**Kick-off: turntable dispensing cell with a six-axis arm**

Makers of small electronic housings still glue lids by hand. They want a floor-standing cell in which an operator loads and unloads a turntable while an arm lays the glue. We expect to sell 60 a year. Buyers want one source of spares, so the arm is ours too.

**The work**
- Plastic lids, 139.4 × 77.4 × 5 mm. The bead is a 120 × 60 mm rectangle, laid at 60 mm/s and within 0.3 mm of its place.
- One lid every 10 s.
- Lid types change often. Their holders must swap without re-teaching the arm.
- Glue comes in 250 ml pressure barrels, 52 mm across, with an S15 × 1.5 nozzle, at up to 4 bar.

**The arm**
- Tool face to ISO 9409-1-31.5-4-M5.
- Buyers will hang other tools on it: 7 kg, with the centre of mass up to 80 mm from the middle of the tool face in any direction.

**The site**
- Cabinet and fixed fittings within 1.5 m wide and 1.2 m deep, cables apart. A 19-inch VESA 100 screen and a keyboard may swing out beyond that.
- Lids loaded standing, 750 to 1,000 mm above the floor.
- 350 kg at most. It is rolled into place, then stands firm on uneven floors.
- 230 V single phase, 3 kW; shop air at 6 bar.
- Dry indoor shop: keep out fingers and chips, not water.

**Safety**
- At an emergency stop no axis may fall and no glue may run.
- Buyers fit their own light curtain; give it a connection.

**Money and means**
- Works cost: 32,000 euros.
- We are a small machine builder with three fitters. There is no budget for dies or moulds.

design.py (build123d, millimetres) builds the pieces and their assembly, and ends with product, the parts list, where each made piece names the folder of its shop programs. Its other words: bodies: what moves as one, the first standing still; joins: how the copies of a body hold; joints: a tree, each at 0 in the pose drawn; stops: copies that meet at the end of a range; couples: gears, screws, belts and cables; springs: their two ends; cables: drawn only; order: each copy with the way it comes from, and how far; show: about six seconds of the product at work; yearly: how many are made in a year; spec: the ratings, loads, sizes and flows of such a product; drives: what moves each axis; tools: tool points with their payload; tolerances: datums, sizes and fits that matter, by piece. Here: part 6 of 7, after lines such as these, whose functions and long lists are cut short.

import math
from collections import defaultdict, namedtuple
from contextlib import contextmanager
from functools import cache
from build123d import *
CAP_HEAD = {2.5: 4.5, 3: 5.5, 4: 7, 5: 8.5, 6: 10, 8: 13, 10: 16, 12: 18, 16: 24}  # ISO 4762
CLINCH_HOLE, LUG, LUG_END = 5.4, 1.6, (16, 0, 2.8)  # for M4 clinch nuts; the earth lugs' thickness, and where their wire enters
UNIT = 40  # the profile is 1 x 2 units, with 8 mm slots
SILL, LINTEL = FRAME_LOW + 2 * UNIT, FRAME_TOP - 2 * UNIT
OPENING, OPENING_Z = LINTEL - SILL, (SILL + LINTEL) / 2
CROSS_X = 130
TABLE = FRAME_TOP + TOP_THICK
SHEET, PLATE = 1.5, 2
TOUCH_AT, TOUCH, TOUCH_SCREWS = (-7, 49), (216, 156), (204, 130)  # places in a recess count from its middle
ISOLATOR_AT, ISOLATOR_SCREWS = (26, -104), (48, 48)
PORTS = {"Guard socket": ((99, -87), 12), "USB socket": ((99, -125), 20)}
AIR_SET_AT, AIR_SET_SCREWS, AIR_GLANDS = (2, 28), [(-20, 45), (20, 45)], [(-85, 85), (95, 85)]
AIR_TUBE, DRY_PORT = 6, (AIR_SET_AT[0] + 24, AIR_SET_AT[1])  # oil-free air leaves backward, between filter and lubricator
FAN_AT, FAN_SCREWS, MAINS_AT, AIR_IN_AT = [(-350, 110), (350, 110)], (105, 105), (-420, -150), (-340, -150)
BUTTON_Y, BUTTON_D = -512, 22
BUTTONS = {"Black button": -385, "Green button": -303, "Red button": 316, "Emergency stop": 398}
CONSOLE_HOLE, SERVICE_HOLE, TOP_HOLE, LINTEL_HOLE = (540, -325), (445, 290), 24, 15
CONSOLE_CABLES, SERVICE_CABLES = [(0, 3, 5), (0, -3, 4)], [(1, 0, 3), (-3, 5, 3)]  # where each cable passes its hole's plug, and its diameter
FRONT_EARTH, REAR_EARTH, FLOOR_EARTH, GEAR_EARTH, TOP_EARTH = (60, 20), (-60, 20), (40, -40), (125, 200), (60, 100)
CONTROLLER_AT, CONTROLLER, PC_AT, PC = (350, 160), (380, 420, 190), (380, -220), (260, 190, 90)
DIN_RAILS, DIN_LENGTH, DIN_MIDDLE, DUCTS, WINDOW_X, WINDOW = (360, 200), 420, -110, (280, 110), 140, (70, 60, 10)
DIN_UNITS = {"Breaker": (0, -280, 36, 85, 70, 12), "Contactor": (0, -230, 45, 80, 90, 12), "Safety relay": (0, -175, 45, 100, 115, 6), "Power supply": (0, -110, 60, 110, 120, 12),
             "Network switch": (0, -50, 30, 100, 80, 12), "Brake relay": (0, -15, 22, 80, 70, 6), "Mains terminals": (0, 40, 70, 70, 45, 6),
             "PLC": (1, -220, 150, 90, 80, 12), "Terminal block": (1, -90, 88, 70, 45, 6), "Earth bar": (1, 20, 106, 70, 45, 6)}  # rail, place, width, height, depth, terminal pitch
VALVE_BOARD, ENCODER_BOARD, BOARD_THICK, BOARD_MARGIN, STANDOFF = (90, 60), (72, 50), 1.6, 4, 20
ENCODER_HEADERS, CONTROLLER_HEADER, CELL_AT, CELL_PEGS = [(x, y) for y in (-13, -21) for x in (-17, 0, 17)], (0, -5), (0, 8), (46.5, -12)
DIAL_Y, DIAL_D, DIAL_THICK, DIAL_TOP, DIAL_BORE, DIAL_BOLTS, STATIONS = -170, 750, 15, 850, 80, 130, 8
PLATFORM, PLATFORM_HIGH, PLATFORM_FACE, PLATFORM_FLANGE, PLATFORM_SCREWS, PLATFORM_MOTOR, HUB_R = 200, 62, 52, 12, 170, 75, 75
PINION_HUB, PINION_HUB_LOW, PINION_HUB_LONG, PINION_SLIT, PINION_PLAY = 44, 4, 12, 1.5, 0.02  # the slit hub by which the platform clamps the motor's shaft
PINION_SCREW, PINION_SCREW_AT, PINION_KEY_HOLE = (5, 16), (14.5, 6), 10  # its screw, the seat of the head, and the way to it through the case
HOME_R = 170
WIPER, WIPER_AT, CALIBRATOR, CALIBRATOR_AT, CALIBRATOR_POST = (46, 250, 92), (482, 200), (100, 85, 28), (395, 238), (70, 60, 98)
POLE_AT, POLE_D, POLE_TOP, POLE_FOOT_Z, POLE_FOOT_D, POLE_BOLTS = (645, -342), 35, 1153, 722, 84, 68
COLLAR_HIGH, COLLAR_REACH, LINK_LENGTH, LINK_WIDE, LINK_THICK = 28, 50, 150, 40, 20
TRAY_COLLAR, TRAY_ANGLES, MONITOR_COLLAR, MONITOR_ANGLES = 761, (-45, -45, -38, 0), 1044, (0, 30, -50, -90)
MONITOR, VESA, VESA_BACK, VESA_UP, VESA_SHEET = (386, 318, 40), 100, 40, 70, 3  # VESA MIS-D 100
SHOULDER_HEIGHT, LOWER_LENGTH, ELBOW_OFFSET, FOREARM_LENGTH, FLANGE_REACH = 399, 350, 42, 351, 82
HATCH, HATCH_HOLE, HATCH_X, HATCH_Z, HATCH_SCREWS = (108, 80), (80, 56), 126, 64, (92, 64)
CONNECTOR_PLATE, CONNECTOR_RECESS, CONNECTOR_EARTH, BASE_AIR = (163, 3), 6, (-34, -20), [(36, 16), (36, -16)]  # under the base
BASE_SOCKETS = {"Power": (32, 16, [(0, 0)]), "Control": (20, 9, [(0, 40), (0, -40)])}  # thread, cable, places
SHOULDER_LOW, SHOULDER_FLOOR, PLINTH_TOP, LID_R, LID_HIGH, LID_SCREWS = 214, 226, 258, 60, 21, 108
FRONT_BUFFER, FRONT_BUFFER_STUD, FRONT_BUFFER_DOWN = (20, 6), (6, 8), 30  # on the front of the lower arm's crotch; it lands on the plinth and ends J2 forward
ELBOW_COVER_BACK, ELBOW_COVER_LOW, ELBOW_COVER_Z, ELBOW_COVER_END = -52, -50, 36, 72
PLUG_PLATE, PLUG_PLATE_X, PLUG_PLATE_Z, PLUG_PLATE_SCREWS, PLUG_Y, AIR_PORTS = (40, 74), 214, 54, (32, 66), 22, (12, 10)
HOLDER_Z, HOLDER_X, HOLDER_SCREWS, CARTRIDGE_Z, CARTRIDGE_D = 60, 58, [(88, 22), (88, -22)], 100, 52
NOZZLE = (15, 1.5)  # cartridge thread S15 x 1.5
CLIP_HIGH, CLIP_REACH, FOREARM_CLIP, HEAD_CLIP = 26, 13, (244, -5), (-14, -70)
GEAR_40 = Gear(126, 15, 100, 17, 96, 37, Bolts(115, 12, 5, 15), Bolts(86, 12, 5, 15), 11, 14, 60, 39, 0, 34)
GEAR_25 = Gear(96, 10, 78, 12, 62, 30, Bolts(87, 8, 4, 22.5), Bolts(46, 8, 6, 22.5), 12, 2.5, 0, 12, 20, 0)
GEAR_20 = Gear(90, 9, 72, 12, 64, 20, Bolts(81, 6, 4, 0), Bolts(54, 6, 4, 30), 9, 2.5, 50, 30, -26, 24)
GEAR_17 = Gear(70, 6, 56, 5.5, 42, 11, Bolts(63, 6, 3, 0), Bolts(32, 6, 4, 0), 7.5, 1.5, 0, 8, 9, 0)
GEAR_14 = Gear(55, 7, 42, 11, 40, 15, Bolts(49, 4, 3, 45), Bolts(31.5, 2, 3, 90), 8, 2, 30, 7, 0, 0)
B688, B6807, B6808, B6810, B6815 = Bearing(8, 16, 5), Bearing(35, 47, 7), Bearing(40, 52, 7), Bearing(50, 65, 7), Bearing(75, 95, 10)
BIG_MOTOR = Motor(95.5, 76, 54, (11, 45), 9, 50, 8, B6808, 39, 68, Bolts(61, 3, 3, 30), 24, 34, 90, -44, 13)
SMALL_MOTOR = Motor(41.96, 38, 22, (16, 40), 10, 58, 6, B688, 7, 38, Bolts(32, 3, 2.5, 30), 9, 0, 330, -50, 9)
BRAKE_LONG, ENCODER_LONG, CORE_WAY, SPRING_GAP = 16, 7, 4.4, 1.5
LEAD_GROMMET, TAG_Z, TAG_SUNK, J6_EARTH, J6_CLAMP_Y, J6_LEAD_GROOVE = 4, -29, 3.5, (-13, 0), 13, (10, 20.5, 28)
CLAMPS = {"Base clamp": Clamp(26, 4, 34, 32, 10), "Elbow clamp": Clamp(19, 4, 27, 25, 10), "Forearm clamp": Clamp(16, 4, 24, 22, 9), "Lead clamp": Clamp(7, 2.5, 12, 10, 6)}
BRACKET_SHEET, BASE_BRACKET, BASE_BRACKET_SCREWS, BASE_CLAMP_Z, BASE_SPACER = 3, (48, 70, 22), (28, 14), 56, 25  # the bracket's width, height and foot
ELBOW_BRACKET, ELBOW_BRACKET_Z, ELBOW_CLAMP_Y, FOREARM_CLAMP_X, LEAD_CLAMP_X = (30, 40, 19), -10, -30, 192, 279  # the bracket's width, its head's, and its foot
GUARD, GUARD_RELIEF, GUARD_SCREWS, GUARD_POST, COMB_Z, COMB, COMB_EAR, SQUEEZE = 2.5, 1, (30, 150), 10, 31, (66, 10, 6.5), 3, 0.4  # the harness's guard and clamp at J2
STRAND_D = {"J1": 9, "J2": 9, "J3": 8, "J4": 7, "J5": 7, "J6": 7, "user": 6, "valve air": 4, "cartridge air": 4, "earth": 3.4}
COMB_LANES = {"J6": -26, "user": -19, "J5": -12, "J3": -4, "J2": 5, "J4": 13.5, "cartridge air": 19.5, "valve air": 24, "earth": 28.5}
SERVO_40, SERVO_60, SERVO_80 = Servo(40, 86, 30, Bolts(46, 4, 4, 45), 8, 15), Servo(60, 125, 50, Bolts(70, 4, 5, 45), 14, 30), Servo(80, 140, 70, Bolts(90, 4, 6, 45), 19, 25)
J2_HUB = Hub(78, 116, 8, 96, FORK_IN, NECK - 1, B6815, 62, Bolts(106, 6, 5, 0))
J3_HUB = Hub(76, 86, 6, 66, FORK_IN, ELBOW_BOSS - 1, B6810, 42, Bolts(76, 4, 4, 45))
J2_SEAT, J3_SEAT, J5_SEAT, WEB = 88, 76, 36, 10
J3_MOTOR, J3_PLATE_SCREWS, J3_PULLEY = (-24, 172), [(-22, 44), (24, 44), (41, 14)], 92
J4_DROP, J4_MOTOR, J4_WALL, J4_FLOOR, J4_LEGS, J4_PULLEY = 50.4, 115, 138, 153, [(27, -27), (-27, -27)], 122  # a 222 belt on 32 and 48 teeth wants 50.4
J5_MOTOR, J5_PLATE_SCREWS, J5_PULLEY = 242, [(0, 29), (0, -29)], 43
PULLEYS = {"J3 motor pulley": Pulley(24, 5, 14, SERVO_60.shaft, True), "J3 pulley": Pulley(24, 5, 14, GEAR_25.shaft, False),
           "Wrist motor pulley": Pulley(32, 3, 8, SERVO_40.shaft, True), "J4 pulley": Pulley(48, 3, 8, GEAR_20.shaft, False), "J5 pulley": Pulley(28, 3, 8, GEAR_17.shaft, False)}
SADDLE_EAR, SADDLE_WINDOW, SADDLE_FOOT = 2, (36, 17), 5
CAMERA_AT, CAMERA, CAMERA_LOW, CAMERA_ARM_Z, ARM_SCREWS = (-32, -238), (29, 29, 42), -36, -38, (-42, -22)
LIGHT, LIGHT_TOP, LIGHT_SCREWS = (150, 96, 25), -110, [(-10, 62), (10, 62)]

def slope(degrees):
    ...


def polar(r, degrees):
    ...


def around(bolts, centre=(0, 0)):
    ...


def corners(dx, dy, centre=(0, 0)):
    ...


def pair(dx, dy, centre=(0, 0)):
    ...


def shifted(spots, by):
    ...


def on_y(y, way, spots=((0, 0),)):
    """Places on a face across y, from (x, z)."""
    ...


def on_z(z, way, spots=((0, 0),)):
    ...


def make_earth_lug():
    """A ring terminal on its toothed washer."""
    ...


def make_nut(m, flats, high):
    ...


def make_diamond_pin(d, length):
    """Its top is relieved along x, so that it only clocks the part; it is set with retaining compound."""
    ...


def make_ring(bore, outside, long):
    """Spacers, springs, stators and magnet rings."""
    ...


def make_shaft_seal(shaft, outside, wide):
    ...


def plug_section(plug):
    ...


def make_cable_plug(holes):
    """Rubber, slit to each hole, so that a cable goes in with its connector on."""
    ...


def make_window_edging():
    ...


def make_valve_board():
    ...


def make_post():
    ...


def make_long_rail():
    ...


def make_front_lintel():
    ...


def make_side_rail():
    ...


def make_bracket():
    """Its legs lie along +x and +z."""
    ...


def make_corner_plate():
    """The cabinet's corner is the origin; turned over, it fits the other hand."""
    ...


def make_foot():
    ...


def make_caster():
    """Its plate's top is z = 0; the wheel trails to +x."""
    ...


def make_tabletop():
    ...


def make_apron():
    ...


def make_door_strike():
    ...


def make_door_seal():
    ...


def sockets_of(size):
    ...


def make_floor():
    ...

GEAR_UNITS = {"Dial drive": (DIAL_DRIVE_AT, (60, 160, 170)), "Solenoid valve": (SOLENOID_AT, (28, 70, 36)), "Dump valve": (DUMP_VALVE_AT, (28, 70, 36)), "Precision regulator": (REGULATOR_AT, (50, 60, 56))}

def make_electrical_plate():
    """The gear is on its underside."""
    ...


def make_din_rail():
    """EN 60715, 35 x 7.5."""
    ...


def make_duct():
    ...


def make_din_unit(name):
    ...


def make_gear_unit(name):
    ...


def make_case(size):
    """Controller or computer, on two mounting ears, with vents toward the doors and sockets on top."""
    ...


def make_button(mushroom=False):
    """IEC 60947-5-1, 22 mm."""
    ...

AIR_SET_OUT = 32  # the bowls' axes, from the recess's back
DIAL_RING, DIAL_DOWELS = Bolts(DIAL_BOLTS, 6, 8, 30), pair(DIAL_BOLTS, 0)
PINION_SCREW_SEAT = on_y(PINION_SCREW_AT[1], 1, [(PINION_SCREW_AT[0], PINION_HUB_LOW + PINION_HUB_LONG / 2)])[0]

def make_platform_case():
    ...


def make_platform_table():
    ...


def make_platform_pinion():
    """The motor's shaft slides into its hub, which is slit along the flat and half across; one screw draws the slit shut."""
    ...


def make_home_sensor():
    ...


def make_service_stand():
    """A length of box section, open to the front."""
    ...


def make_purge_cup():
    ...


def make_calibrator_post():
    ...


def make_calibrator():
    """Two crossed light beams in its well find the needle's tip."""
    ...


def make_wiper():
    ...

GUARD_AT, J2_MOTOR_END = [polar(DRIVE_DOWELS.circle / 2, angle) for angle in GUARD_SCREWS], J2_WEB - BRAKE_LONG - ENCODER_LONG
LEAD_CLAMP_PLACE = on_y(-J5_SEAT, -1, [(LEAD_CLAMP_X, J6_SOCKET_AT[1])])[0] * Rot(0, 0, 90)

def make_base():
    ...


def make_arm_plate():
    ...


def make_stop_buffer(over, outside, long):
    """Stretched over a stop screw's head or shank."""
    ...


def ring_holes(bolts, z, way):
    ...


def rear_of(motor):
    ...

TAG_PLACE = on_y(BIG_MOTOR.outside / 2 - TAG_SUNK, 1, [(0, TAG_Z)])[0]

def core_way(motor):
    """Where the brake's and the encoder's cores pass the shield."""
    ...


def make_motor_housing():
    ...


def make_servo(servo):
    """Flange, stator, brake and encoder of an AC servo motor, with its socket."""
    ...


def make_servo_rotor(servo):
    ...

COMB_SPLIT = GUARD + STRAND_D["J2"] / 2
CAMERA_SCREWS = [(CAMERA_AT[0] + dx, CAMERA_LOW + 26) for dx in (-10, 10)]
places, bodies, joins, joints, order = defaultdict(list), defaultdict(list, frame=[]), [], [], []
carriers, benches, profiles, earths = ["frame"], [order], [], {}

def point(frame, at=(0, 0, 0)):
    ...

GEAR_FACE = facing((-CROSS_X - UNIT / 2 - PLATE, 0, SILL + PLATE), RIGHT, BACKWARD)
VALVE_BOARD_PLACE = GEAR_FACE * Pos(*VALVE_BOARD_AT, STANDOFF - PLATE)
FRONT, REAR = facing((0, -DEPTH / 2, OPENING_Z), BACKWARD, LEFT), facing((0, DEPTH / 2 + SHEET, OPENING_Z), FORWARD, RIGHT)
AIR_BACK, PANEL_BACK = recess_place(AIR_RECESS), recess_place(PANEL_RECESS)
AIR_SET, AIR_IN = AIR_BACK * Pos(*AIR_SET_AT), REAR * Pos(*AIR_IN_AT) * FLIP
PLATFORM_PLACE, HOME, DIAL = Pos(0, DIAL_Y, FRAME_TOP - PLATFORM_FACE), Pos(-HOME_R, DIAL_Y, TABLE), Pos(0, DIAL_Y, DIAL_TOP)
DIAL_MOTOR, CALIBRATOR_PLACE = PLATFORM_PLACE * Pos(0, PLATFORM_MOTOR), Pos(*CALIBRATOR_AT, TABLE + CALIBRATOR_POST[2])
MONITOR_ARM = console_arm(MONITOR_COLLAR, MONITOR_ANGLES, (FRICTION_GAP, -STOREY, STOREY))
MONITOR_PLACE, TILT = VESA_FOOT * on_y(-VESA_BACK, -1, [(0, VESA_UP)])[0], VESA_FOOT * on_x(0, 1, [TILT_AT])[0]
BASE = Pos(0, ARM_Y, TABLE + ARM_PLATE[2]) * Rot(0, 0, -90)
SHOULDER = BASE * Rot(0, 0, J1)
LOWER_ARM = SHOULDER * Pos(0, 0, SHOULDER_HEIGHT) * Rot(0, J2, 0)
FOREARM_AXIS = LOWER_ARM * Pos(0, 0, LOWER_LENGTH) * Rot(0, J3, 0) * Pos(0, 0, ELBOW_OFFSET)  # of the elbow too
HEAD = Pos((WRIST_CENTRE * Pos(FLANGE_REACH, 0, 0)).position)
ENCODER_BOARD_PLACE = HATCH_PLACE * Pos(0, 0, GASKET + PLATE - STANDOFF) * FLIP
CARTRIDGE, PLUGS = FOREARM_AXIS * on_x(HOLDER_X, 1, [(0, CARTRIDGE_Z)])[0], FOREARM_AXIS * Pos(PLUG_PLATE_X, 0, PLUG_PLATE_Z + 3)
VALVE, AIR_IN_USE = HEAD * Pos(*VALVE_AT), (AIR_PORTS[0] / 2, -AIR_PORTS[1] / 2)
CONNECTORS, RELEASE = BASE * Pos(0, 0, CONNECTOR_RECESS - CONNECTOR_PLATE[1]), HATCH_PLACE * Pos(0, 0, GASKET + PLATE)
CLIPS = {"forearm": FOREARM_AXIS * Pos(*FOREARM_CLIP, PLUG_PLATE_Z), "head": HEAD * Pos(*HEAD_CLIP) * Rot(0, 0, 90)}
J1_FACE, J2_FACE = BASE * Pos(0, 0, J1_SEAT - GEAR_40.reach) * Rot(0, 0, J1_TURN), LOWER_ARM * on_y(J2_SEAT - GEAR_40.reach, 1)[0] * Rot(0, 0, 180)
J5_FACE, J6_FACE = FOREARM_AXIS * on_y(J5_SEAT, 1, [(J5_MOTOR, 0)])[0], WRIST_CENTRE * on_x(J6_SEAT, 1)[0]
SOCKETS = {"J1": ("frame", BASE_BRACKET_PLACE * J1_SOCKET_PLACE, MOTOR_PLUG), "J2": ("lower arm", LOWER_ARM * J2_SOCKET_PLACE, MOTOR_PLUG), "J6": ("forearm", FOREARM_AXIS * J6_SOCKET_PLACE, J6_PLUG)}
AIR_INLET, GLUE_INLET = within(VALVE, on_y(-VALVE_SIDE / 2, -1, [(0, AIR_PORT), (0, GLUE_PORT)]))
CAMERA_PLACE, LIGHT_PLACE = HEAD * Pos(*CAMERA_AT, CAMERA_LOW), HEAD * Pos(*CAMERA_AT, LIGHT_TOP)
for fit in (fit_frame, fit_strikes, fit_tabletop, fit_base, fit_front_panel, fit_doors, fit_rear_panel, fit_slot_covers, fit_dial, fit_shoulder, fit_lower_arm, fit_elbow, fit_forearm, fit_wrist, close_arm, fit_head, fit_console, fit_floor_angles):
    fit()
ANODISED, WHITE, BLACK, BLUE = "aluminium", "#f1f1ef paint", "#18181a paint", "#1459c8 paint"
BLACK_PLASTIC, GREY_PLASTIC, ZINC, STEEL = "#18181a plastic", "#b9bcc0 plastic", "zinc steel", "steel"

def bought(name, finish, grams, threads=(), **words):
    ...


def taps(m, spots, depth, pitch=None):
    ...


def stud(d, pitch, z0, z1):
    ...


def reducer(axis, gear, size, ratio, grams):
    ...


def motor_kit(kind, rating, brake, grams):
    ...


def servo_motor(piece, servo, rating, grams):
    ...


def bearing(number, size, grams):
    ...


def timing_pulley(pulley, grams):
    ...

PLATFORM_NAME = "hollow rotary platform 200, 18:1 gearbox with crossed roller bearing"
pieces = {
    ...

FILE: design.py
    "Release button": bought("guarded push button M12 x 1, changeover, 24 V 3 A", "chrome", 9, stud(12, 1, 0, -12)),
    "Hose clip": bought("hose guide 10 on a post, opening", GREY_PLASTIC, 4, material="PA6"),
    "Harness saddle": bought("two-part cable saddle, steel, rubber-lined", ZINC, 22),
    "Hub liner": bought("rubber cable sleeve 27 x 17", "black rubber", 2, material="rubber CR"),
    "J2 hub liner": bought("rubber cable sleeve 62 x 39", "black rubber", 12, material="rubber CR"),
    "Core sleeve": bought("silicone sleeving 3.6", "white plastic", 0.1, material="silicone"),
    **{name: bought("diamond locating pin 6 x 20, hardened", STEEL, 4) for name in ("Nest diamond pin", "Drive diamond pin")},
    "Flange diamond pin": bought("diamond locating pin 5 x 12, hardened", STEEL, 2),
    "Arm diamond pin": bought("diamond locating pin 8 x 40, hardened", STEEL, 14),
    "Platform case": bought(PLATFORM_NAME, BLACK, 3400, taps(6, on_z(0, -1, around(SERVO_80.bolts, (0, PLATFORM_MOTOR))), 14)),
    "Platform table": bought(PLATFORM_NAME, STEEL, 3800, taps(8, ring_holes(DIAL_RING, PLATFORM_HIGH, 1), 21)),
    "Platform pinion": bought(PLATFORM_NAME, STEEL, 80, taps(PINION_SCREW[0], [PINION_SCREW_SEAT * Pos(0, 0, -PINION_SCREW_AT[1] - PINION_SLIT / 2)], 13)),
    **servo_motor("Dial motor", SERVO_80, "750 W, 2.4 Nm", (2600, 800)),
    "Home sensor": bought("inductive proximity sensor M12 x 1, 24 V, 6 mm", "chrome", 45, stud(12, 1, -25, 72)),
    "Workpiece": bought("customer's housing lid, to be glued", "#d2d4d8 plastic", 55, prop=True),
    "Purge cup": bought("disposable purge cup 15 ml", "white plastic", 3),
    "Needle wiper": bought("tape needle wiper 24 V", "#d8dadc paint", 1300, taps(5, on_z(0, -1, pair(0, 200)), 12)),
    "Needle calibrator": bought("needle calibration sensor, crossed beams, 24 V", "#d8dadc paint", 380),
    "Pole cap": bought("ribbed tube plug 35", BLACK_PLASTIC, 8, material="HDPE"),
    "Monitor": bought("industrial monitor 19 inch, 24 V 20 W, VESA 100", "#2a2a2c plastic", 2900, taps(4, on_z(0, -1, corners(VESA, VESA)), 10)),
    "Monitor screen": bought("industrial monitor 19 inch, 24 V 20 W, VESA 100", "#08080a plastic", 200),
    "Keyboard": bought("wireless keyboard", BLACK_PLASTIC, 520),
    "Mouse": bought("wireless mouse", BLACK_PLASTIC, 85),
    "Stop buffer": bought("buffer sleeve 13 x 17 x 8, 90 Shore A", "black rubber", 1, material="rubber NBR"),
    "J2 buffer": bought("buffer sleeve 16 x 24 x 18, 90 Shore A", "black rubber", 5, material="rubber NBR"),
    "J2 front buffer": bought("rubber buffer 20 x 6 with stud M6 x 8, 90 Shore A", "black rubber", 6, stud(FRONT_BUFFER_STUD[0], 1, 0, -FRONT_BUFFER_STUD[1]), material="rubber NBR"),
    "J3 buffer": bought("buffer sleeve 10 x 14 x 6, 90 Shore A", "black rubber", 0.6, material="rubber NBR"),
    **{f"{axis} snap ring": bought(f"snap ring for a {hub.bearing.bore} mm shaft", "blackened steel", grams, material="spring steel", flexible=True) for axis, hub, grams in (("J2", J2_HUB, 7), ("J3", J3_HUB, 5))},
    **{f"{kind} wave washer": bought(f"wave spring washer for a {motor.bearing.outside} mm bearing", "blackened steel", grams, material="spring steel", flexible=True) for kind, motor, grams in (("Motor", BIG_MOTOR, 0.7), ("J6", SMALL_MOTOR, 0.1))},
    "J1 seal": bought("shaft seal 126 x 140 x 8, NBR", "black rubber", 30, material="rubber NBR"),
    "J4 seal": bought("shaft seal 90 x 100 x 6, NBR", "black rubber", 12, material="rubber NBR"),
    **motor_kit("Motor", "230 V, 750 W, 1.8 Nm", "3 Nm", (720, 140, 310, 45, 40, 20)),
    **motor_kit("J6", "230 V, 100 W, 0.2 Nm", "0.3 Nm", (125, 55, 110, 12, 15, 5)),
    **servo_motor("J3 motor", SERVO_60, "400 W, 1.27 Nm", (1400, 400)),
    **servo_motor("Wrist motor", SERVO_40, "100 W, 0.32 Nm", (470, 100)),
    **reducer("J1", GEAR_40, 40, 100, (1650, 620, 400)),
    **reducer("J2", GEAR_40, 40, 120, (1650, 620, 400)),
    **reducer("J3", GEAR_25, 25, 100, (420, 320, 310)),
    **reducer("J4", GEAR_20, 20, 50, (390, 240, 280)),
    **reducer("J5", GEAR_17, 17, 100, (130, 110, 70)),
    **reducer("J6", GEAR_14, 14, 80, (120, 90, 60)),
    **bearing(6808, B6808, 33), **bearing(6807, B6807, 30), **bearing(6810, B6810, 52), **bearing(6815, B6815, 150),
    "Bearing 688 inner": {"bought": "BEARING 688"},
    "Bearing 688 outer": {"bought": "BEARING 688"},
    **{name: timing_pulley(pulley, grams) for (name, pulley), grams in zip(PULLEYS.items(), (34, 34, 14, 18, 11))},
    "J3 belt": bought("timing belt HTD 480-5M-12", "black rubber", 22, material="rubber CR"),
    "J4 belt": bought("timing belt HTD 222-3M-6", "black rubber", 4, material="rubber CR"),
    "J5 belt": bought("timing belt HTD 309-3M-6", "black rubber", 6, material="rubber CR"),
    "Signal socket": bought("keyed panel socket M12, 12 poles", "#3a3c40 plastic", 12, stud(12, 1, 0, -4)),
    "Shielded socket": bought("keyed panel socket M12, 12 poles, metal shell", "chrome", 16, stud(12, 1, 0, -4)),
    "Air fitting": bought("push-in fitting M5 for 4 mm tube, with sealing ring", "chrome", 4, stud(5, 0.8, 0, -4)),
    "Air union": bought("bulkhead fitting M5, push-in to barb, for 4 mm tube", "chrome", 4, stud(5, 0.8, 0, -4)),
    "Blanking plug": bought("blanking plug M5", "chrome", 2, stud(5, 0.8, 0, -4)),
    "Glue fitting": bought("stainless fitting M6 for 4 mm tube, with sealing ring", "chrome", 5, stud(6, 1, 0, -4)),
    "Glue cartridge": bought("adhesive pressure barrel 250 ml with follower piston, 7 bar, nozzle S15 x 1.5, full", "clear", 340, stud(*NOZZLE, -4, 18) + taps(CARTRIDGE_D - 4, on_z(-172, -1), 16, 2), material="PP"),
    "Outlet adapter": bought("stainless cartridge adapter S15 x 1.5, with seal and ferrule for 4 mm tube", "chrome", 18, taps(NOZZLE[0], on_z(8, -1), 10, NOZZLE[1])),
    "Cartridge cap": bought("screw cap for the pressure barrel, with seal and an open push-in port for 4 mm tube", "#c9cbce plastic", 60, stud(CARTRIDGE_D - 4, 2, -172, -158)),
    "Camera": bought("GigE camera 29 x 29, C-mount, 24 V 3 W", "#c9cbce paint", 70, taps(3, on_y(CAMERA_AT[1] + CAMERA[1] / 2, 1, CAMERA_SCREWS), 5) + taps(25.4, on_z(CAMERA_LOW - 12, -1, [CAMERA_AT]), 5, 0.794)),
    "Lens": bought("C-mount lens 16 mm", BLACK, 75, stud(25.4, 0.794, 0, 4)),
    "Ring light": bought("LED ring light 150, 24 V 10 W", "#d8dadc paint", 330, taps(4, on_z(0, 1, LIGHT_SCREWS), 8)),
    "Dispensing tip": bought("Luer lock adapter M6 with sealing ring, and needle 1.8 x 1", "stainless steel", 9, stud(6, 1, 0, 6)),
    "Needle O-ring": {"bought": "ORING 4x1.5", "material": "rubber FKM"},
    "Seat O-ring": {"bought": "ORING 14x1.5", "material": "rubber FKM"},
    "Rebate O-ring": {"bought": "ORING 11x1.5", "material": "rubber FKM"},
    "Piston O-ring": {"bought": "ORING 20x2", "material": "rubber NBR"},
}


# ================================================================ cables and tubes
# Supply rails
#   230 V, 16 A, all in 2.5 mm2: mains cord > isolator > breaker C16 with 30 mA trip > mains terminals > 24 V supply, and the control inputs of the arm controller and the dial drive,
#   which stay on at a stop. Only their motor power goes through the contactor (25 A).
#   Earth: mains cord > the isolator's earth terminal > earth bar, one wire to a way > supply, controller, dial drive, and a stud or screw of its own on frame, tabletop, floor, electrical plate,
#   both panels, each door and the connector plate. In the arm: power socket > base > shoulder > lower arm > elbow > forearm, with a lug and a screw for each wire's end;
#   beside that each motor has its own earth core, which ends on its housing.
#   24 V, 10 A: power supply > fused terminals > PLC, safety relay, switch, PC, monitor, touch panel, fans, camera, regulator, wiper and calibrator; the dial's brake (0.5 A) through the brake relay;
#   the valve board and the dump valve through the safety relay (8.2 A in all); the release button (2 A while it is pressed, with the drives off).
#   325 V bus, 24 V for the brakes (2 A) and 5 V for the encoders: inside the arm controller. 3.6 V backup for the encoders: the cell on the encoder board.
#   Air, 6 bar: lockable shut-off valve > air set > solenoid valve > needle valve; and oil-free, ahead of the lubricator > precision regulator > dump valve > cartridge.
# Loads
#   J1, J2 (750 W, 12 A peak, 0.75 mm2), J3 (400 W, 8 A, 0.5 mm2), J4, J5, J6 (100 W, 3 A, 0.34 mm2): the controller's six drives, by the power cable to the base.
#   From there each has one braided sleeve of loose robot cores: three phases, earth, two for the brake and five screened ones for the encoder.
#   The J1, J2 and J6 motors have flying leads, plugged behind the hatch, the cable cover and the forearm's cover. In each plug an empty pair of poles parts phases and earth from brake and encoder.
#   The harness is clamped on both sides of each joint: base clamp, J1, saddle, J2, J2 clamp; saddle, J3, elbow clamp, J4, forearm clamp; lead clamp, J5, lead clamp in the J6 motor.
#   Each encoder has its own header and data pair on the encoder board, which the signal cable joins to the controller.
#   Brakes: one controller output, through the release button on the hatch; pressed, the button feeds them from the cell's 24 V, with the drives off.
#   Dial motor (750 W, 14 A peak) and its encoder: the dial drive, by one hybrid cable. Its brake: a lead of its own from the brake relay, which the drive's brake output works.
#   Home sensor, start and stop buttons, wiper and calibrator: PLC inputs and outputs.
#   Solenoid valve and ring light: PLC outputs, through the valve board. Camera: the PC. Light and camera share the user cable from the base to the forearm, where the camera has the shielded socket.
#   Precision regulator and its sensor: the PLC's analogue output and input; the glue pressure is set and read on the touch panel. Dump valve: a PLC output, off for a refill.
#   Mushroom button and guard socket: two channels each to the safety relay, which the black button resets. It opens the contactor and both safe-torque-off inputs,
#   so that the brakes fall in, and it cuts the valve board and the dump valve, so that the needle shuts and the cartridge vents. Controller, drive, encoders and network run on.

cables = []
MAINS, MOTOR, SIGNAL, AIR, CLEAR_TUBE, EARTH = "black rubber", "#e07818 plastic", "#8a8d92 plastic", "#3c8ad8 plastic", "#dfe3e6 plastic", "green-yellow plastic"
POLES, SINGLE = ("brown plastic", "blue plastic"), STRAND_D["earth"]  # live and neutral; a single core of 2.5 mm2
CELL, BEND = Pos(), 3.05


def wire(d, finish, *legs, loose=False):
    """Each leg is a body, a frame, and corners in that frame. Corners are rounded to a little over three diameters; in a loose line, as widely as they can be."""
    marks = [(body, Vector(point(frame, at))) for body, frame, *spots in legs for at in spots]
    runs = [b - a for (_, a), (_, b) in zip(marks, marks[1:])]
    ways = [run.normalized() for run in runs]
    leads = [0, *[BEND * d * slope(come.get_angle(go) / 2) for come, go in zip(ways, ways[1:])], 0]
    spare = [run.length - a - b for run, a, b in zip(runs, leads, leads[1:])]
    through = [(*marks[0], ways[0])]
    for k, (body, corner) in enumerate(marks[1:-1]):
        lead = leads[k + 1] + 0.45 * min(spare[k:k + 2]) * loose
        through += [(body, corner - ways[k] * lead, ways[k]), (body, corner + ways[k + 1] * lead, ways[k + 1])] if leads[k + 1] > 0.2 else [(body, corner, ways[k + 1])]
    through.append((*marks[-1], ways[-1]))
    cables.append({"d": d, "finish": finish, "through": [[body, [round(v, 2) for v in at], [round(v, 4) for v in way]] for body, at, way in through]})


def from_terminal(terminal, d, lane):
    """From a DIN unit's terminal down into the duct between the rails; a supply comes in on the unit's far side."""
    name, number, *far = terminal
    row, x, wide, high, deep, pitch = DIN_UNITS[name]
    x, y, z = x + 8 - wide // 2 + pitch * number, DIN_RAILS[row] + (1 if row or far else -1) * (high / 2 + 22) / 2, deep * 0.7
    top = max(deep if far else z, 50) + 4 * d
    return [(x, y, z), (x, y, top), (x, DUCTS[0] + lane[0], top), (x, DUCTS[0] + lane[0], lane[1])]


def lanes():
    for k in range(100):
        yield 8 * (k % 3 - 1), 7 + 5 * (k // 3 % 5)

def wire_cabinet():
    free = lanes()

    def link(d, finish, a, b):
        lane = next(free)
        wire(d, finish, ("frame", GEAR_FACE, *from_terminal(a, d, lane), *from_terminal(b, d, lane)[::-1]))

    def field(d, finish, terminal, *way, behind=True, then=()):
        """From a terminal along the duct; if behind, through the plate's window; then on in the cell's coordinates."""
        lane = next(free)
        window = [(WINDOW_X + lane[1] - 17, DUCTS[0] + lane[0], z) for z in ((lane[1], -50) if behind else (lane[1],))]
        wire(d, finish, ("frame", GEAR_FACE, *from_terminal(terminal, d, lane), *window), ("frame", CELL, *way), *then)

    def socket(at, size, k, rise, dx=0):
        x, y = shifted(sockets_of(size), at)[k]
        return [(x + dx, y, SILL + PLATE + size[2] + 8 + z) for z in (rise, 0)]

    def gear(name, dx=0, dy=0, out=0):
        (x, y), size = GEAR_UNITS[name]
        return point(GEAR_FACE, (x + dx, y + dy, size[2] + out))

    def board(dx, dy, out):
        return point(VALVE_BOARD_PLACE, (dx, dy, BOARD_THICK + out))

    def to_drive(d, finish, terminal, dy, out):
        field(d, finish, terminal, gear("Dial drive", -60, dy, out), gear("Dial drive", -30, dy, out), behind=False)

    isolator, gland = point(PANEL_BACK, (ISOLATOR_AT[0] - 22.5, ISOLATOR_AT[1], -48)), point(REAR, (*MAINS_AT, 0))
    wire(10.5, MAINS, ("frame", CELL, (gland[0], 760, 5.3), (gland[0], 570, 5.3), (gland[0], 520, gland[2]), (gland[0], -352, gland[2]), (160, -352, gland[2]), (250, *isolator[1:]), isolator))
    for k, finish in enumerate((*POLES, EARTH)):
        feed, supply, arm, dial = [("Breaker", k, "far"), ("Mains terminals", 5 * k + 1), ("Contactor", k), ("Contactor", k)] if k < 2 else [("Earth bar", way) for way in range(4)]
        y, z = isolator[1] + (-20, -15, 10)[k], isolator[2]
        field(SINGLE, finish, feed, (120, -300 + 5 * k, 360), (250, y, z), (isolator[0], y, z))
        link(SINGLE, finish, supply, ("Power supply", k))
        field(SINGLE, finish, arm, *socket(CONTROLLER_AT, CONTROLLER, 0, 70, 5 * k - 10))
        to_drive(SINGLE, finish, dial, -60, -110 + 6 * k)
        if k < 2:  # control power is taken ahead of the contactor
            link(SINGLE, finish, ("Breaker", k), ("Mains terminals", 5 * k))
            link(SINGLE, finish, ("Mains terminals", 5 * k + 2), ("Contactor", k, "far"))
            field(SINGLE, finish, ("Mains terminals", 5 * k + 3), *socket(CONTROLLER_AT, CONTROLLER, 0, 85, 5 * k + 5))
            to_drive(SINGLE, finish, ("Mains terminals", 5 * k + 4), -70, -110 + 6 * k)
    for a, b in ((("Power supply", 3), ("Terminal block", 4)), (("Terminal block", 0), ("PLC", 0)), (("Terminal block", 1), ("Safety relay", 0, "far")),
                 (("Safety relay", 0), ("Contactor", 2)), (("Terminal block", 2), ("Network switch", 1)), (("PLC", 11), ("Network switch", 0)), (("Terminal block", 9), ("Brake relay", 0, "far"))):
        link(4, SIGNAL, a, b)
    field(4, SIGNAL, ("Safety relay", 1), *socket(CONTROLLER_AT, CONTROLLER, 1, 60, 6))
    field(4, SIGNAL, ("Network switch", 0), *socket(CONTROLLER_AT, CONTROLLER, 1, 75, -6))
    field(4, SIGNAL, ("Network switch", 1), *socket(PC_AT, PC, 2, 130))
    field(4, SIGNAL, ("Terminal block", 5), *socket(PC_AT, PC, 1, 120))
    field(4, SIGNAL, ("PLC", 10), point(PANEL_BACK, (*TOUCH_AT, -80)), point(PANEL_BACK, (*TOUCH_AT, -32)))
    guard, usb = ([point(PANEL_BACK, (*at, z)) for z in (-50, -10)] for at, _ in PORTS.values())
    field(4, SIGNAL, ("Safety relay", 1, "far"), (guard[0][0], -300, 420), *guard)
    wire(4, SIGNAL, ("frame", CELL, *usb[::-1], *socket(PC_AT, PC, 0, 40, 6)))
    for k, (name, x) in enumerate(BUTTONS.items()):
        y, z = polar(3.5, 45 + 90 * k)
        field(4, SIGNAL, ("Safety relay", 2 + k // 3, "far") if k in (0, 3) else ("PLC", 1 + k), (y, -330, 560), (y, -370, LINTEL + UNIT + z), (y, BUTTON_Y + 20 - 5 * k, LINTEL + UNIT + z), (math.copysign(60, x), BUTTON_Y, 668 + 5 * (k % 2)),
              (x, BUTTON_Y, 668 + 5 * (k % 2)), (x, BUTTON_Y, TABLE - 52))
    field(3, SIGNAL, ("PLC", 4), (-HOME_R, DIAL_Y, 600), point(HOME, (0, 0, -25)), behind=False)
    for k, (x, y) in enumerate(FAN_AT):
        fan = point(REAR, (x, y - 60, 20))
        field(4, SIGNAL, ("Terminal block", 6 + k), (-60, 375, 450), (fan[0], 400, 450), (*fan[:2], 440), fan)
    for k, (end, dx) in enumerate((((WIPER_AT[0] - WIPER[0] / 2, SERVICE_HOLE[1], TABLE + 30), 1), ((CALIBRATOR_AT[0] + CALIBRATOR[0] / 2 - 6, CALIBRATOR_AT[1] + CALIBRATOR[1] / 2, TABLE + 112), -3))):
        x, y = SERVICE_HOLE[0] + dx, SERVICE_HOLE[1] + 5 * k
        field(3, SIGNAL, ("PLC", 5 + k), (x, y, 560), (x, y, end[2]), end)
    for terminal, out in ((("PLC", 7), -60), (("Safety relay", 2), -80), (("Brake relay", 0), -70)):
        to_drive(4, SIGNAL, terminal, -50, out)
    plug = point(DIAL_MOTOR, (-SERVO_80.side / 2 - 2, 0, 8 - SERVO_80.long))
    wire(10, MOTOR, ("frame", CELL, gear("Dial drive", -30, -40, -130), *[point(GEAR_FACE, (WINDOW_X + 20, DUCTS[0] + 20, z)) for z in (40, -30)], (-90, *plug[1:]), plug))
    field(4, SIGNAL, ("Brake relay", 1), (plug[0] + 1, plug[1] - 60, plug[2]), (plug[0] + 1, plug[1] - 6, plug[2]))
    for terminal, pin in ((("PLC", 8), 2), (("Safety relay", 3), -2)):
        field(4, SIGNAL, terminal, board(-66, pin, 40), board(-36, pin, 40), board(-36, pin, 10), behind=False)
    wire(4, SIGNAL, ("frame", CELL, board(36, -14, 10), board(36, -14, 50), gear("Solenoid valve", 0, 25, 25), gear("Solenoid valve", 0, 25)))
    for terminal, unit, dx in ((("Safety relay", 4), "Dump valve", -5), (("PLC", 9), "Dump valve", 5), (("PLC", 3), "Precision regulator", -18)):
        field(4, SIGNAL, terminal, point(GEAR_FACE, (WINDOW_X + dx, DUCTS[0] - 50, 100)), gear(unit, dx, 22, 45), gear(unit, dx, 22), behind=False)
    ways = {"electrical plate": [], "floor": [], "front panel": [(-110, -380, 400)], "rear panel": [(-60, 400, 520)], "frame": [(CROSS_X, 0, 560)], "tabletop": [(TOP_EARTH[0], 20, 500)], "connector plate": []}
    for k, (name, (body, at)) in enumerate(lug for lug in earths.items() if lug[0] in ways or lug[0].endswith("door")):
        (x, y, _), lane, (end, _, axis) = at.position, next(free), LUG_END
        way = ways.get(name, [(math.copysign(440, x), -140, 490), (math.copysign(500, x), 1.1 * y, 500), (math.copysign(540, x), 1.1 * y, OPENING_Z)])  # a door's hangs in a loop
        window = [(WINDOW_X + lane[1] - 17, DUCTS[0] + lane[0], z) for z in ((lane[1],) if name == "electrical plate" or x < -CROSS_X - UNIT else (lane[1], -50))]
        lug = [(end + 14, 0, 200), (end + 14, 0, axis)] if name == "connector plate" else [(end + 20, 0, 90)] * (name != "electrical plate") + [(end + 20, 0, axis)]
        wire(SINGLE, EARTH, ("frame", GEAR_FACE, *from_terminal(("Earth bar", 4 + k), SINGLE, lane), *window), ("frame", CELL, *way), (body, at, *lug, LUG_END))
    _, inner, outer, _ = MONITOR_ARM
    for k in (0, 1):  # along the pole, and in loops under the links
        x, y = shifted([polar(POLE_D / 2 + 10, 165 + 12 * k)], POLE_AT)[0]
        hole = CONSOLE_HOLE[0], CONSOLE_HOLE[1] + 3 - 6 * k
        way = [(*hole, 600), (*hole, TABLE + 20), (x, y, TABLE + 22), (x, y, MONITOR_COLLAR - 25 + 6 * k), (POLE_AT[0] + 10, POLE_AT[1] + 70, MONITOR_COLLAR - 25 + 6 * k)]
        loops = [("monitor inner link", inner, (LINK_LENGTH / 2, 30, 6 * k - 70)), ("monitor outer link", outer, (20, 30, 6 * k - 70)), ("monitor", MONITOR_PLACE, (10 * k - 30, -110, -70), (10 * k - 30, -110, 0))]
        if k:
            field(4, SIGNAL, ("Terminal block", 8), *way, then=loops)
        else:
            wire(5, SIGNAL, ("frame", CELL, *socket(PC_AT, PC, 0, 200, -8)[::-1], *way), *loops)
    (left, right), regulator = AIR_GLANDS, "Precision regulator"
    wire(AIR_TUBE, AIR, ("frame", AIR_IN, (0, 0, 0), (0, 0, -250)), ("frame", AIR_BACK, (*left, -90), (*left, AIR_SET_OUT), (left[0], AIR_SET_AT[1] + 26, AIR_SET_OUT)))
    wire(AIR_TUBE, AIR, ("frame", AIR_BACK, (right[0], AIR_SET_AT[1] + 26, AIR_SET_OUT), (*right, AIR_SET_OUT), (*right, -45), (right[0], -20, -45)), ("frame", CELL, *[gear("Solenoid valve", 0, -22, out) for out in (70, 0)]))
    wire(AIR_TUBE, AIR, ("frame", AIR_BACK, (*DRY_PORT, 8), (*DRY_PORT, -50)), ("frame", CELL, gear(regulator, 0, 0, 100), gear(regulator, 0, 0, 10)))
    wire(AIR_TUBE, AIR, ("frame", CELL, gear(regulator, -25, 0, -36), gear("Dump valve", 14, 0, -16)))

    def to_base(spot, end, drop=200):
        return "frame", CONNECTORS, (*spot, -drop), (*spot, end)

    def through_window(k):
        return [point(GEAR_FACE, (WINDOW_X + 12 * k - 6, DUCTS[0] - 20, z)) for z in (80, -60)]

    (power,), (signal, user) = (spots for *_, spots in BASE_SOCKETS.values())
    for (_, d, _), finish, spot, dx, drop in zip(BASE_SOCKETS.values(), (MOTOR, SIGNAL), (power, signal), (5, -9), (190, 230)):
        wire(d, finish, ("frame", CELL, *socket(CONTROLLER_AT, CONTROLLER, 2, CONNECTORS.position.Z - drop - SILL - PLATE - CONTROLLER[2] - 8, dx)[::-1]), to_base(spot, -42, drop))
    camera, light, release = shifted([polar(3.5, 120 * k) for k in range(3)], user)
    wire(6, SIGNAL, ("frame", CELL, *socket(PC_AT, PC, 2, 220, -8)[::-1]), to_base(camera, -42, 260))
    wire(4, SIGNAL, ("frame", CELL, board(36, 14, 10), board(36, 14, 60), *through_window(2)), to_base(light, -42))
    field(4, SIGNAL, ("Terminal block", 3), *[point(CONNECTORS, (*release, z)) for z in (-220, -42)])
    for k, (unit, finish) in enumerate((("Solenoid valve", AIR), ("Dump valve", CLEAR_TUBE))):
        wire(4, finish, ("frame", CELL, gear(unit, 0, 0, 10), gear(unit, 0, 0, 46), *through_window(k)), to_base(BASE_AIR[k], -11))


# Each strand: its finish, its place (radius, angle) in the J1 sleeve, its lane and layer in the J2 and J3 saddles, and its place in the elbow's clamp and in the J4 sleeve.
Strand = namedtuple("Strand", "finish j1 j2 j3 elbow j4", defaults=[None] * 3)
STRANDS = {"J2": Strand(MOTOR, (0, 0), (1.5, 0)),
           "J3": Strand(MOTOR, (9, 150), (-7, 0)),
           "J4": Strand(MOTOR, (9, 90), (9.5, 0), (-3.5, 0), (-1.5, -5.7)),
           "J5": Strand(MOTOR, (9, 205), (-14.5, 0), (-10.5, 0), (-5.8, 0), (-4.4, -1.8)),
           "J6": Strand(MOTOR, (9, 255), (-6, 1), (3.5, 0), (1.2, 1.2), (-1.4, 4.5)),
           "user": Strand(SIGNAL, (9, 300), (0.5, 1), (10, 0), (5.3, -3.8), (3.3, -1.5)),
           "valve air": Strand(AIR, (9, 35), (11, 1), (0, 1), (0.3, 6.9), (4.2, 3.6)),
           "cartridge air": Strand(CLEAR_TUBE, (9, 335), (6, 1), (-5, 1), (-3.8, 5.6)),
           "earth": Strand(EARTH, (9, 5), (16, 0), (15.2, 0), (5.6, 4.4), (0.1, -5.3))}
SERVICE_LOOP = [(-72, 50), (-34, 86), (16, 86), (16, 60), (-26, 54)]


def service_loop(way, z):
    """The hatch's leads lie along the base's wall and back, so that the hatch comes out with its board still plugged in."""
    return [(x, way * y, z) for x, y in SERVICE_LOOP]


# The corners that the strands take between their clamps, in each link's coordinates.
IN_BASE = {"user": [(4, -23, 41), (8, -9, 50)], "valve air": [(22, 12, 43), (7, 8, 56)], "cartridge air": [(17, -9, 47), (11, -4, 55)], "earth": [(66, 19, 73), (51, 16, 65), (12, 6, 50)],
           "J1": [(37, -5, 61), (16, -38, 73), (-12, -60, 70)], "J1 lead": [(-50, 51, 86)], "earth in": [(17, -19, 37), (49, -48, 74)], "signal": [(48, 48, 50), (30, 88, 52), (-30, 88, 52), (-72, 50, 54)],
           "encoder 1": [(-68, 25, 46), *service_loop(1, 40), (-26, 20, 36)], "encoder 2": [(-76, 23, 42), *service_loop(1, 36), (-26, 21, 32)],
           "encoder 3": [(-84, 20, 32), *service_loop(1, 32), (-26, 20, 28)], "encoder 4": [(-78, -22, 38), *service_loop(-1, 32), (-27, -19, 28)],
           "encoder 5": [(-78, -22, 42), *service_loop(-1, 36), (-26, -20, 32)], "encoder 6": [(-78, -22, 46), *service_loop(-1, 40), (-28, -19, 38)],
           "brakes": [*service_loop(1, 44), (-20, 24, 44)], "release": service_loop(-1, 44)}
IN_SHOULDER = {"J2": [248, (-10, -82, 234), (3, -86, 280)], "J3": [253, (-18, -77, 235), (-17, -88, 283)], "J4": [259, (6, -82, 233), (13, -87, 259)], "J5": [235, (-25, -70, 235), (-25, -100, 286)],
               "J6": [239, (-20, -83, 228), (-6, -89, 275)], "user": [234, (14, -61, 233), (2, -98, 274)], "valve air": [238, (27, -70, 242), (24, -86, 263)],
               "cartridge air": [229, (24, -68, 236), (17, -94, 271)], "earth": [233, (19, -77, 240)]}
IN_J2 = {"J2": [-15, 5], "J3": [-26, 3], "J4": [-19, -11], "J5": [-24, 6], "J6": [-20, 6], "user": [-18, 16], "valve air": [-4, 14], "cartridge air": [-16, 6], "earth": [-10, -3]}
IN_LOWER_ARM = {"J2": [35, (1, -40, 111), (5, -79, 200), (27, -89, 278)], "J2 lead": [(-37, -33, 127), (-61, -59, 164)], "J3": [37, (-5, -33, 55), (-19, -35, 77)], "J4": [37, (6, -50, 111), (-6, -91, 212)],
                "J5": [37, (-5, -52, 118), (-13, -87, 234)], "J6": [39, (-26, -50, 101), (9, -111, 229)], "user": [36, (-16, -47, 98), (17, -102, 204)], "valve air": [38, (19, -50, 113), (-1, -94, 218)],
                "cartridge air": [38, (13, -52, 115), (-3, -99, 219)], "earth": [44, (24, -50, 115), (15, -84, 189)]}
IN_J3 = {"J4": [354, -54], "J5": [356, -33], "J6": [353, -35], "user": [343, -48, (18, -65, 346)], "valve air": [338, -84], "cartridge air": [338, -77], "earth": [348, -52]}
IN_ELBOW = {"J4": [-16, (-31, 3, -36), (-40, 28, -100)], "J5": [-21, (1, -7, -28), (20, -4, -11)], "J6": [-15, (38, 4, -12), (72, 2, -1)], "user": [-14, (48, -2, -16), (83, 3, -6)],
            "valve air": [-21, (29, -7, -4), (67, 5, 7)], "cartridge air": [-20, (-41, -6, 13)], "earth": [-18, (51, -23, -19), (104, -31, -2)], "earth out": [(118, 25, -4), (99, 8, -9)]}
IN_FOREARM = {"J5": [110, 208], "J6": [98, 213], "user": [109, 221], "valve air": [117, 200, (216, -3, 30)], "earth": [116, 197, (248, -39, -36), (272, -54, -47)], "J6 lead": [(334, -48, 23)]}


def in_saddle(hub, layer):
    return -hub.seat - hub.thick - SADDLE_FOOT - (4.5, 12.8)[layer]


def through_j1(name):
    (u, v), (top, *plinth) = polar(*STRANDS[name].j1), IN_SHOULDER[name]
    return [("frame", BASE, *IN_BASE.get(name, ())), ("frame", SHOULDER, (u, v, CONNECTOR_RECESS + BASE_CLAMP_Z)), ("shoulder", SHOULDER, (u, v, SHOULDER_LOW - 10), (u, v, top), *plinth)]


def through_j2(name):
    """Bowed in the hub, with slack for the whole of J2; side by side over the guard, where they lie still."""
    (x, layer), (shoulder, arm) = STRANDS[name].j2, IN_J2[name]
    y, comb = in_saddle(J2_HUB, layer), (COMB_LANES[name], J2_MOTOR_END - COMB_SPLIT)
    return [("shoulder", SHOULDER, (x, y, 340), (x, y, SHOULDER_HEIGHT + shoulder)), ("lower arm", LOWER_ARM, (*comb, arm), (*comb, COMB_Z), (*comb, IN_LOWER_ARM[name][0]), *IN_LOWER_ARM[name][1:])]


def through_j3(name):
    (x, layer), (u, v), (turn, enter, *bow) = STRANDS[name].j3, STRANDS[name].elbow, IN_J3[name]
    y, v = in_saddle(J3_HUB, layer), v + ELBOW_BRACKET_Z + CLAMPS["Elbow clamp"].high / 2 - ELBOW_OFFSET
    return [("lower arm", LOWER_ARM, (x, y, LOWER_LENGTH - (38 if name == "earth" else 65)), (x, y, turn), *bow), ("elbow", FOREARM_AXIS, (u, enter, v), (u, ELBOW_CLAMP_Y, v), (u, IN_ELBOW[name][0], v), *IN_ELBOW[name][1:])]


def through_j4(name):
    """A free bow in the elbow spreads J4's twist over the whole run from the elbow's clamp."""
    (y, z), (enter, leave, *way) = STRANDS[name].j4, IN_FOREARM[name]
    return [("elbow", FOREARM_AXIS, (enter, y, z), (J4_PULLEY - 3, y, z)), ("forearm", FOREARM_AXIS, (FOREARM_CLAMP_X, y, z), (leave, y, z), *way)]


def from_lug(name):
    body, at = earths[name]
    return body, at, LUG_END, (LUG_END[0] + 13, 0, LUG_END[2])


def to_lug(name):
    body, at, *spots = from_lug(name)
    return body, at, *spots[::-1]


def wire_arm():
    (power,), (signal, user) = (spots for *_, spots in BASE_SOCKETS.values())

    def run(name, start, last, *end):
        """Motor strands rise straight from the power socket, side by side as they lie in the J1 sleeve."""
        first = ("frame", SHOULDER, (*polar(*STRANDS[name].j1), CONNECTOR_RECESS + 11)) if start == power else ("frame", CONNECTORS, (*start, 14 if start == user else 11), (*start, 28))
        wire(STRAND_D[name], STRANDS[name].finish, first, *[leg for way in (through_j1, through_j2, through_j3, through_j4)[:last] for leg in way(name)], *end)

    def to_socket(axis, *backs):
        """Along a connector's axis, from so far behind its socket; with negative numbers, behind its plug."""
        body, at, plug = SOCKETS[axis]
        end = -plug.socket if backs[0] > 0 else plug.long - plug.engaged
        return body, at, *[(end - back, 0, plug_section(plug)[1] / 2) for back in (*backs, 0)]

    def from_motor(body, face, motor, start, turn):
        return body, face, (0, start, motor.exit), (0, turn, motor.exit)

    wire(STRAND_D["J1"], MOTOR, ("frame", CONNECTORS, (10, -2, 14), (10, -2, 25)), ("frame", BASE, *IN_BASE["J1"]), to_socket("J1", 28))
    wire(STRAND_D["J1"], MOTOR, from_motor("frame", J1_FACE, BIG_MOTOR, BIG_MOTOR.stator / 2, 74), ("frame", BASE, *IN_BASE["J1 lead"]), to_socket("J1", -30))
    run("J2", power, 2, to_socket("J2", 30))
    wire(STRAND_D["J2"], MOTOR, from_motor("lower arm", J2_FACE, BIG_MOTOR, BIG_MOTOR.stator / 2, 70), ("lower arm", LOWER_ARM, *IN_LOWER_ARM["J2 lead"]), to_socket("J2", -30))
    x, y = J3_MOTOR[0] - SERVO_60.side / 2 - 4, J3_SEAT + 8 - SERVO_60.long
    run("J3", power, 2, ("lower arm", LOWER_ARM, (x, y, 135), (x, y, J3_MOTOR[1] - 6)))
    z = -J4_DROP - SERVO_40.side / 2 - 2
    run("J4", power, 3, ("elbow", FOREARM_AXIS, (4, 0, z - 2), (J4_MOTOR + 2 - SERVO_40.long, 0, z - 2)))
    x, y = J5_MOTOR - SERVO_40.side / 2 - 3.5, J5_SEAT + 14 - SERVO_40.long
    run("J5", power, 4, ("forearm", FOREARM_AXIS, (x, y, 0)))
    run("J6", power, 4, to_socket("J6", 21))
    clamp = ("forearm", FOREARM_AXIS * LEAD_CLAMP_PLACE, *[(0, y, CLAMPS["Lead clamp"].high / 2) for y in (-16, 0)])
    wire(STRAND_D["J6"], MOTOR, from_motor("wrist", J6_FACE, SMALL_MOTOR, J6_CLAMP_Y - 4, 46), ("forearm", FOREARM_AXIS, *IN_FOREARM["J6 lead"]), clamp, to_socket("J6", -2))
    run("user", user, 4, ("forearm", FOREARM_AXIS, (PLUG_PLATE_X, -PLUG_Y, 44), (PLUG_PLATE_X, -PLUG_Y, PLUG_PLATE_Z - 1)))
    wire(2.5, SIGNAL, ("forearm", PLUGS, (-3, 4 - PLUG_Y, -4), (-3, 4 - PLUG_Y, -16), (-3, PLUG_Y, -16), (-3, PLUG_Y, -4)))
    run("valve air", BASE_AIR[0], 4, ("forearm", PLUGS, (*AIR_IN_USE, -20), (*AIR_IN_USE, -11)))
    rise, beside, behind = -104, -40, -180  # the tube runs along the cartridge, out of the lower arm's way
    way = [(-60, 0, ELBOW_COVER_Z), (rise, 0, ELBOW_COVER_Z), (rise, beside, CARTRIDGE_Z), (behind, beside, CARTRIDGE_Z), (behind, 0, CARTRIDGE_Z)]
    run("cartridge air", BASE_AIR[1], 3, ("elbow", FOREARM_AXIS, *way), ("elbow", CARTRIDGE, (0, 0, -222)))
    (x, y), d = polar(12, -55), STRAND_D["earth"]
    wire(d, EARTH, ("frame", CONNECTORS, (x, y, 14), (x, y, 22)), ("frame", BASE, *IN_BASE["earth in"]), to_lug("base in"))
    wire(d, EARTH, from_lug("base out"), *through_j1("earth"), to_lug("shoulder in"))
    wire(d, EARTH, from_lug("shoulder out"), *through_j2("earth"), to_lug("lower arm in"))
    wire(d, EARTH, from_lug("lower arm out"), *through_j3("earth"), to_lug("elbow in"))
    wire(d, EARTH, from_lug("elbow out"), ("elbow", FOREARM_AXIS, *IN_ELBOW["earth out"]), *through_j4("earth"), to_lug("forearm"))
    for body, face, motor in (("frame", J1_FACE, BIG_MOTOR), ("lower arm", J2_FACE, BIG_MOTOR), ("wrist", J6_FACE, SMALL_MOTOR)):
        big = motor == BIG_MOTOR
        end, turns = (motor.stator / 2, (motor.stator / 2 - 2, 2 - motor.winding[1])) if big else (J6_CLAMP_Y - 4, (motor.gap / 2 + 2, -motor.winding[1]))
        for x in (-1.8, 0, 1.8):  # the three phases, from the lead to the end turns
            wire(1.5, MOTOR, (body, face, (x, end, motor.exit + 1), *[(x, end - 1, motor.exit + 5)] * (not big), (x, *turns)))
        for k in range(7):  # the brake's two cores and the encoder's five go on through the shield
            u, v = polar(1.1 * (k > 0), 60 * k)
            spot = shifted([(u, v)], core_way(motor))[0]
            start = [(2 * u, end, 4 - motor.long), (*spot, 4 - motor.long)] if big else [(2, end - 1, motor.exit + v), (11 + u, end - 2, motor.exit + v), (*spot, motor.exit + v)]
            wire(1, "#c8141e plastic" if k < 2 else BLACK_PLASTIC, (body, face, *start, (*spot, rear_of(motor) - (4 if k < 2 else BRAKE_LONG))))
        if big:
            wire(1.8, EARTH, (body, face * TAG_PLACE, (0, 7.2, 0.9), (0, TAG_Z - motor.exit, 0.9)))
    notch = polar(SMALL_MOTOR.stator / 2 - 1.5, 135)
    wire(1.3, EARTH, ("wrist", J6_FACE, (J6_EARTH[0], 7, -11), (*notch, -11), (*notch, -43), (-7, 7, -46), (-2, J6_CLAMP_Y - 5, SMALL_MOTOR.exit)))
    wire(6, SIGNAL, ("frame", CONNECTORS, (*signal, 14), (*signal, 34)), ("frame", BASE, *IN_BASE["signal"]), ("frame", ENCODER_BOARD_PLACE, (*CONTROLLER_HEADER, 22), (*CONTROLLER_HEADER, 8)))
    for k, spot in enumerate(ENCODER_HEADERS):  # each encoder's cores pass the bracket, and enter their axis's sleeve where it leaves the socket
        mouth = shifted([polar(15, 120 + 24 * k)], power)[0]
        wire(3, SIGNAL, ("frame", ENCODER_BOARD_PLACE, (*spot, 8), (*spot, 18)), ("frame", BASE, *IN_BASE[f"encoder {k + 1}"]), ("frame", CONNECTORS, (*mouth, 23), (*mouth, 14)))
    for way, name, (x, y) in ((1, "brakes", polar(14, 30)), (-1, "release", (user[0] - 6, user[1]))):  # the brakes' feed, and the cell's 24 V
        z = way * (HATCH_HOLE[1] + ENCODER_BOARD[1]) / 4
        wire(2.5, SIGNAL, ("frame", RELEASE, (0, 4 * way, -13), (0, z, -13), (0, z, -40)), ("frame", BASE, *IN_BASE[name]), ("frame", CONNECTORS, (x, y, 23), (x, y, 14)))

    def to_head(k, start, *end):
        """Outside, through a guide on the forearm and one on the head; the loop between them is long enough for all of J5 and J6."""
        u, v = polar(2.85, 45 + 90 * k)
        loop = [(x + u, y, z + v) for x, y, z in ((-95, -65, 172), (-175, 0, 140), (-160, 95, 90), (-75, 90, 42), (-46, -22, CLIP_HIGH))]
        wire(4, CLEAR_TUBE, *start, ("forearm", CLIPS["forearm"], *[(x, u, CLIP_HIGH + v) for x in (-10, -3, 3, 34)]), ("wrist", HEAD, *loop[:3]), ("head", HEAD, *loop[3:]),
             ("head", CLIPS["head"], *[(x, u, CLIP_HIGH + v) for x in (22, 3, -3, -30)]), *end, loose=True)

    coil = [("elbow", FOREARM_AXIS, (205, 8, CARTRIDGE_Z), (235, 8, 190), (160, 4, 250)), ("forearm", FOREARM_AXIS, (90, -6, 200), (120, -10, 125), (195, -4, 92))]  # lets J4 turn fully either way
    to_head(0, [("elbow", CARTRIDGE, (0, 0, 22), (0, 0, 45)), *coil], ("head", GLUE_INLET, (-24, 110, 40), (-24, 20, 40), (0, 0, 40), (0, 0, 11)))
    to_head(1, [("forearm", PLUGS, (*AIR_IN_USE, 11), (*AIR_IN_USE, CLIP_HIGH - 1))], ("head", AIR_INLET, (-10, 80, 32), (0, 0, 32), (0, 0, 11)))
    to_head(2, [("forearm", PLUGS, (0, -PLUG_Y, 8), (0, -PLUG_Y, 22))], ("head", CAMERA_PLACE, (0, 0, CAMERA[2] + 24), (0, 0, CAMERA[2] + 4)))
    to_head(3, [("forearm", PLUGS, (0, PLUG_Y, 8), (0, PLUG_Y, 22))], ("head", LIGHT_PLACE, (-40, 60, 110), (-40, 48, 24), (-40, 48, 0)))


wire_cabinet()
wire_arm()

if __name__ == "__main__":
    assembly = Compound(children=[
        *[at * make_long_rail() for at in places["Long rail"]],  # Long rail
        *[at * make_post() for at in places["Post"]],  # Post
        *[at * make_side_rail() for at in places["Side rail"]],  # Side rail
        *[at * make_bracket() for at in places["Bracket"]],  # Bracket
        *[at * make_front_lintel() for at in places["Front lintel"]],  # Front lintel
        *[at * make_floor() for at in places["Floor"]],  # Floor
        *[at * make_earth_lug() for at in places["Earth lug"]],  # Earth lug
        *[at * make_case(CONTROLLER) for at in places["Arm controller"]],  # Arm controller
        *[at * make_case(PC) for at in places["Vision computer"]],  # Vision computer
        *[at * make_corner_plate() for at in places["Corner plate"]],  # Corner plate
        *[at * make_caster() for at in places["Caster"]],  # Caster
        *[at * make_foot() for at in places["Foot"]],  # Foot

        *[at * make_electrical_plate() for at in places["Electrical plate"]],  # Electrical plate
        *[at * make_window_edging() for at in places["Window edging"]],  # Window edging
        *[at * make_din_rail() for at in places["DIN rail"]],  # DIN rail
        *[at * make_din_unit("Breaker") for at in places["Breaker"]],  # Breaker
        *[at * make_din_unit("Contactor") for at in places["Contactor"]],  # Contactor
        *[at * make_din_unit("Safety relay") for at in places["Safety relay"]],  # Safety relay
        *[at * make_din_unit("Power supply") for at in places["Power supply"]],  # Power supply
        *[at * make_din_unit("Network switch") for at in places["Network switch"]],  # Network switch
        *[at * make_din_unit("PLC") for at in places["PLC"]],  # PLC
        *[at * make_din_unit("Terminal block") for at in places["Terminal block"]],  # Terminal block
        *[at * make_din_unit("Mains terminals") for at in places["Mains terminals"]],  # Mains terminals
        *[at * make_din_unit("Earth bar") for at in places["Earth bar"]],  # Earth bar
        *[at * make_din_unit("Brake relay") for at in places["Brake relay"]],  # Brake relay
        *[at * make_duct() for at in places["Wiring duct"]],  # Wiring duct
        *[at * make_gear_unit("Dial drive") for at in places["Dial drive"]],  # Dial drive
        *[at * make_gear_unit("Solenoid valve") for at in places["Solenoid valve"]],  # Solenoid valve
        *[at * make_gear_unit("Dump valve") for at in places["Dump valve"]],  # Dump valve
        *[at * make_gear_unit("Precision regulator") for at in places["Precision regulator"]],  # Precision regulator
        *[at * make_ring(3, 4.2, STANDOFF) for at in places["Standoff"]],  # Standoff
        *[at * make_valve_board() for at in places["Valve board"]],  # Valve board
        *[at * make_door_strike() for at in places["Door strike"]],  # Door strike
        *[at * make_door_seal() for at in places["Door seal"]],  # Door seal
        *[at * make_apron() for at in places["Apron"]],  # Apron
        *[at * make_tabletop() for at in places["Tabletop"]],  # Tabletop
        *[at * make_cable_plug(CONSOLE_CABLES) for at in places["Console cable plug"]],  # Console cable plug
        *[at * make_cable_plug(SERVICE_CABLES) for at in places["Service cable plug"]],  # Service cable plug
        *[at * make_platform_case() for at in places["Platform case"]],  # Platform case
        *[at * make_platform_table() for at in places["Platform table"]],  # Platform table
        *[at * make_platform_pinion() for at in places["Platform pinion"]],  # Platform pinion
        *[at * make_servo(SERVO_80) for at in places["Dial motor"]],  # Dial motor
        *[at * make_servo_rotor(SERVO_80) for at in places["Dial motor rotor"]],  # Dial motor rotor
        *[at * make_home_sensor() for at in places["Home sensor"]],  # Home sensor
        *[at * make_service_stand() for at in places["Service stand"]],  # Service stand
        *[at * make_wiper() for at in places["Needle wiper"]],  # Needle wiper
        *[at * make_calibrator_post() for at in places["Calibrator post"]],  # Calibrator post
        *[at * make_purge_cup() for at in places["Purge cup"]],  # Purge cup
        *[at * make_calibrator() for at in places["Needle calibrator"]],  # Needle calibrator
        *[at * make_button() for at in places["Black button"]],  # Black button
        *[at * make_nut(BUTTON_D, 28, 8) for at in places["Button nut"]],  # Button nut
        *[at * make_button() for at in places["Green button"]],  # Green button
        *[at * make_button() for at in places["Red button"]],  # Red button
        *[at * make_button(mushroom=True) for at in places["Emergency stop"]],  # Emergency stop
        *[at * make_arm_plate() for at in places["Arm plate"]],  # Arm plate
        *[at * make_diamond_pin(8, 40) for at in places["Arm diamond pin"]],  # Arm diamond pin
        *[at * make_base() for at in places["Base"]],  # Base
        *[at * make_stop_buffer(CAP_HEAD[8], 17, 8) for at in places["Stop buffer"]],  # Stop buffer
        *[at * make_shaft_seal(GEAR_40.flange, 140, 8) for at in places["J1 seal"]],  # J1 seal
        *[at * make_motor_housing() for at in places["Motor housing"]],  # Motor housing
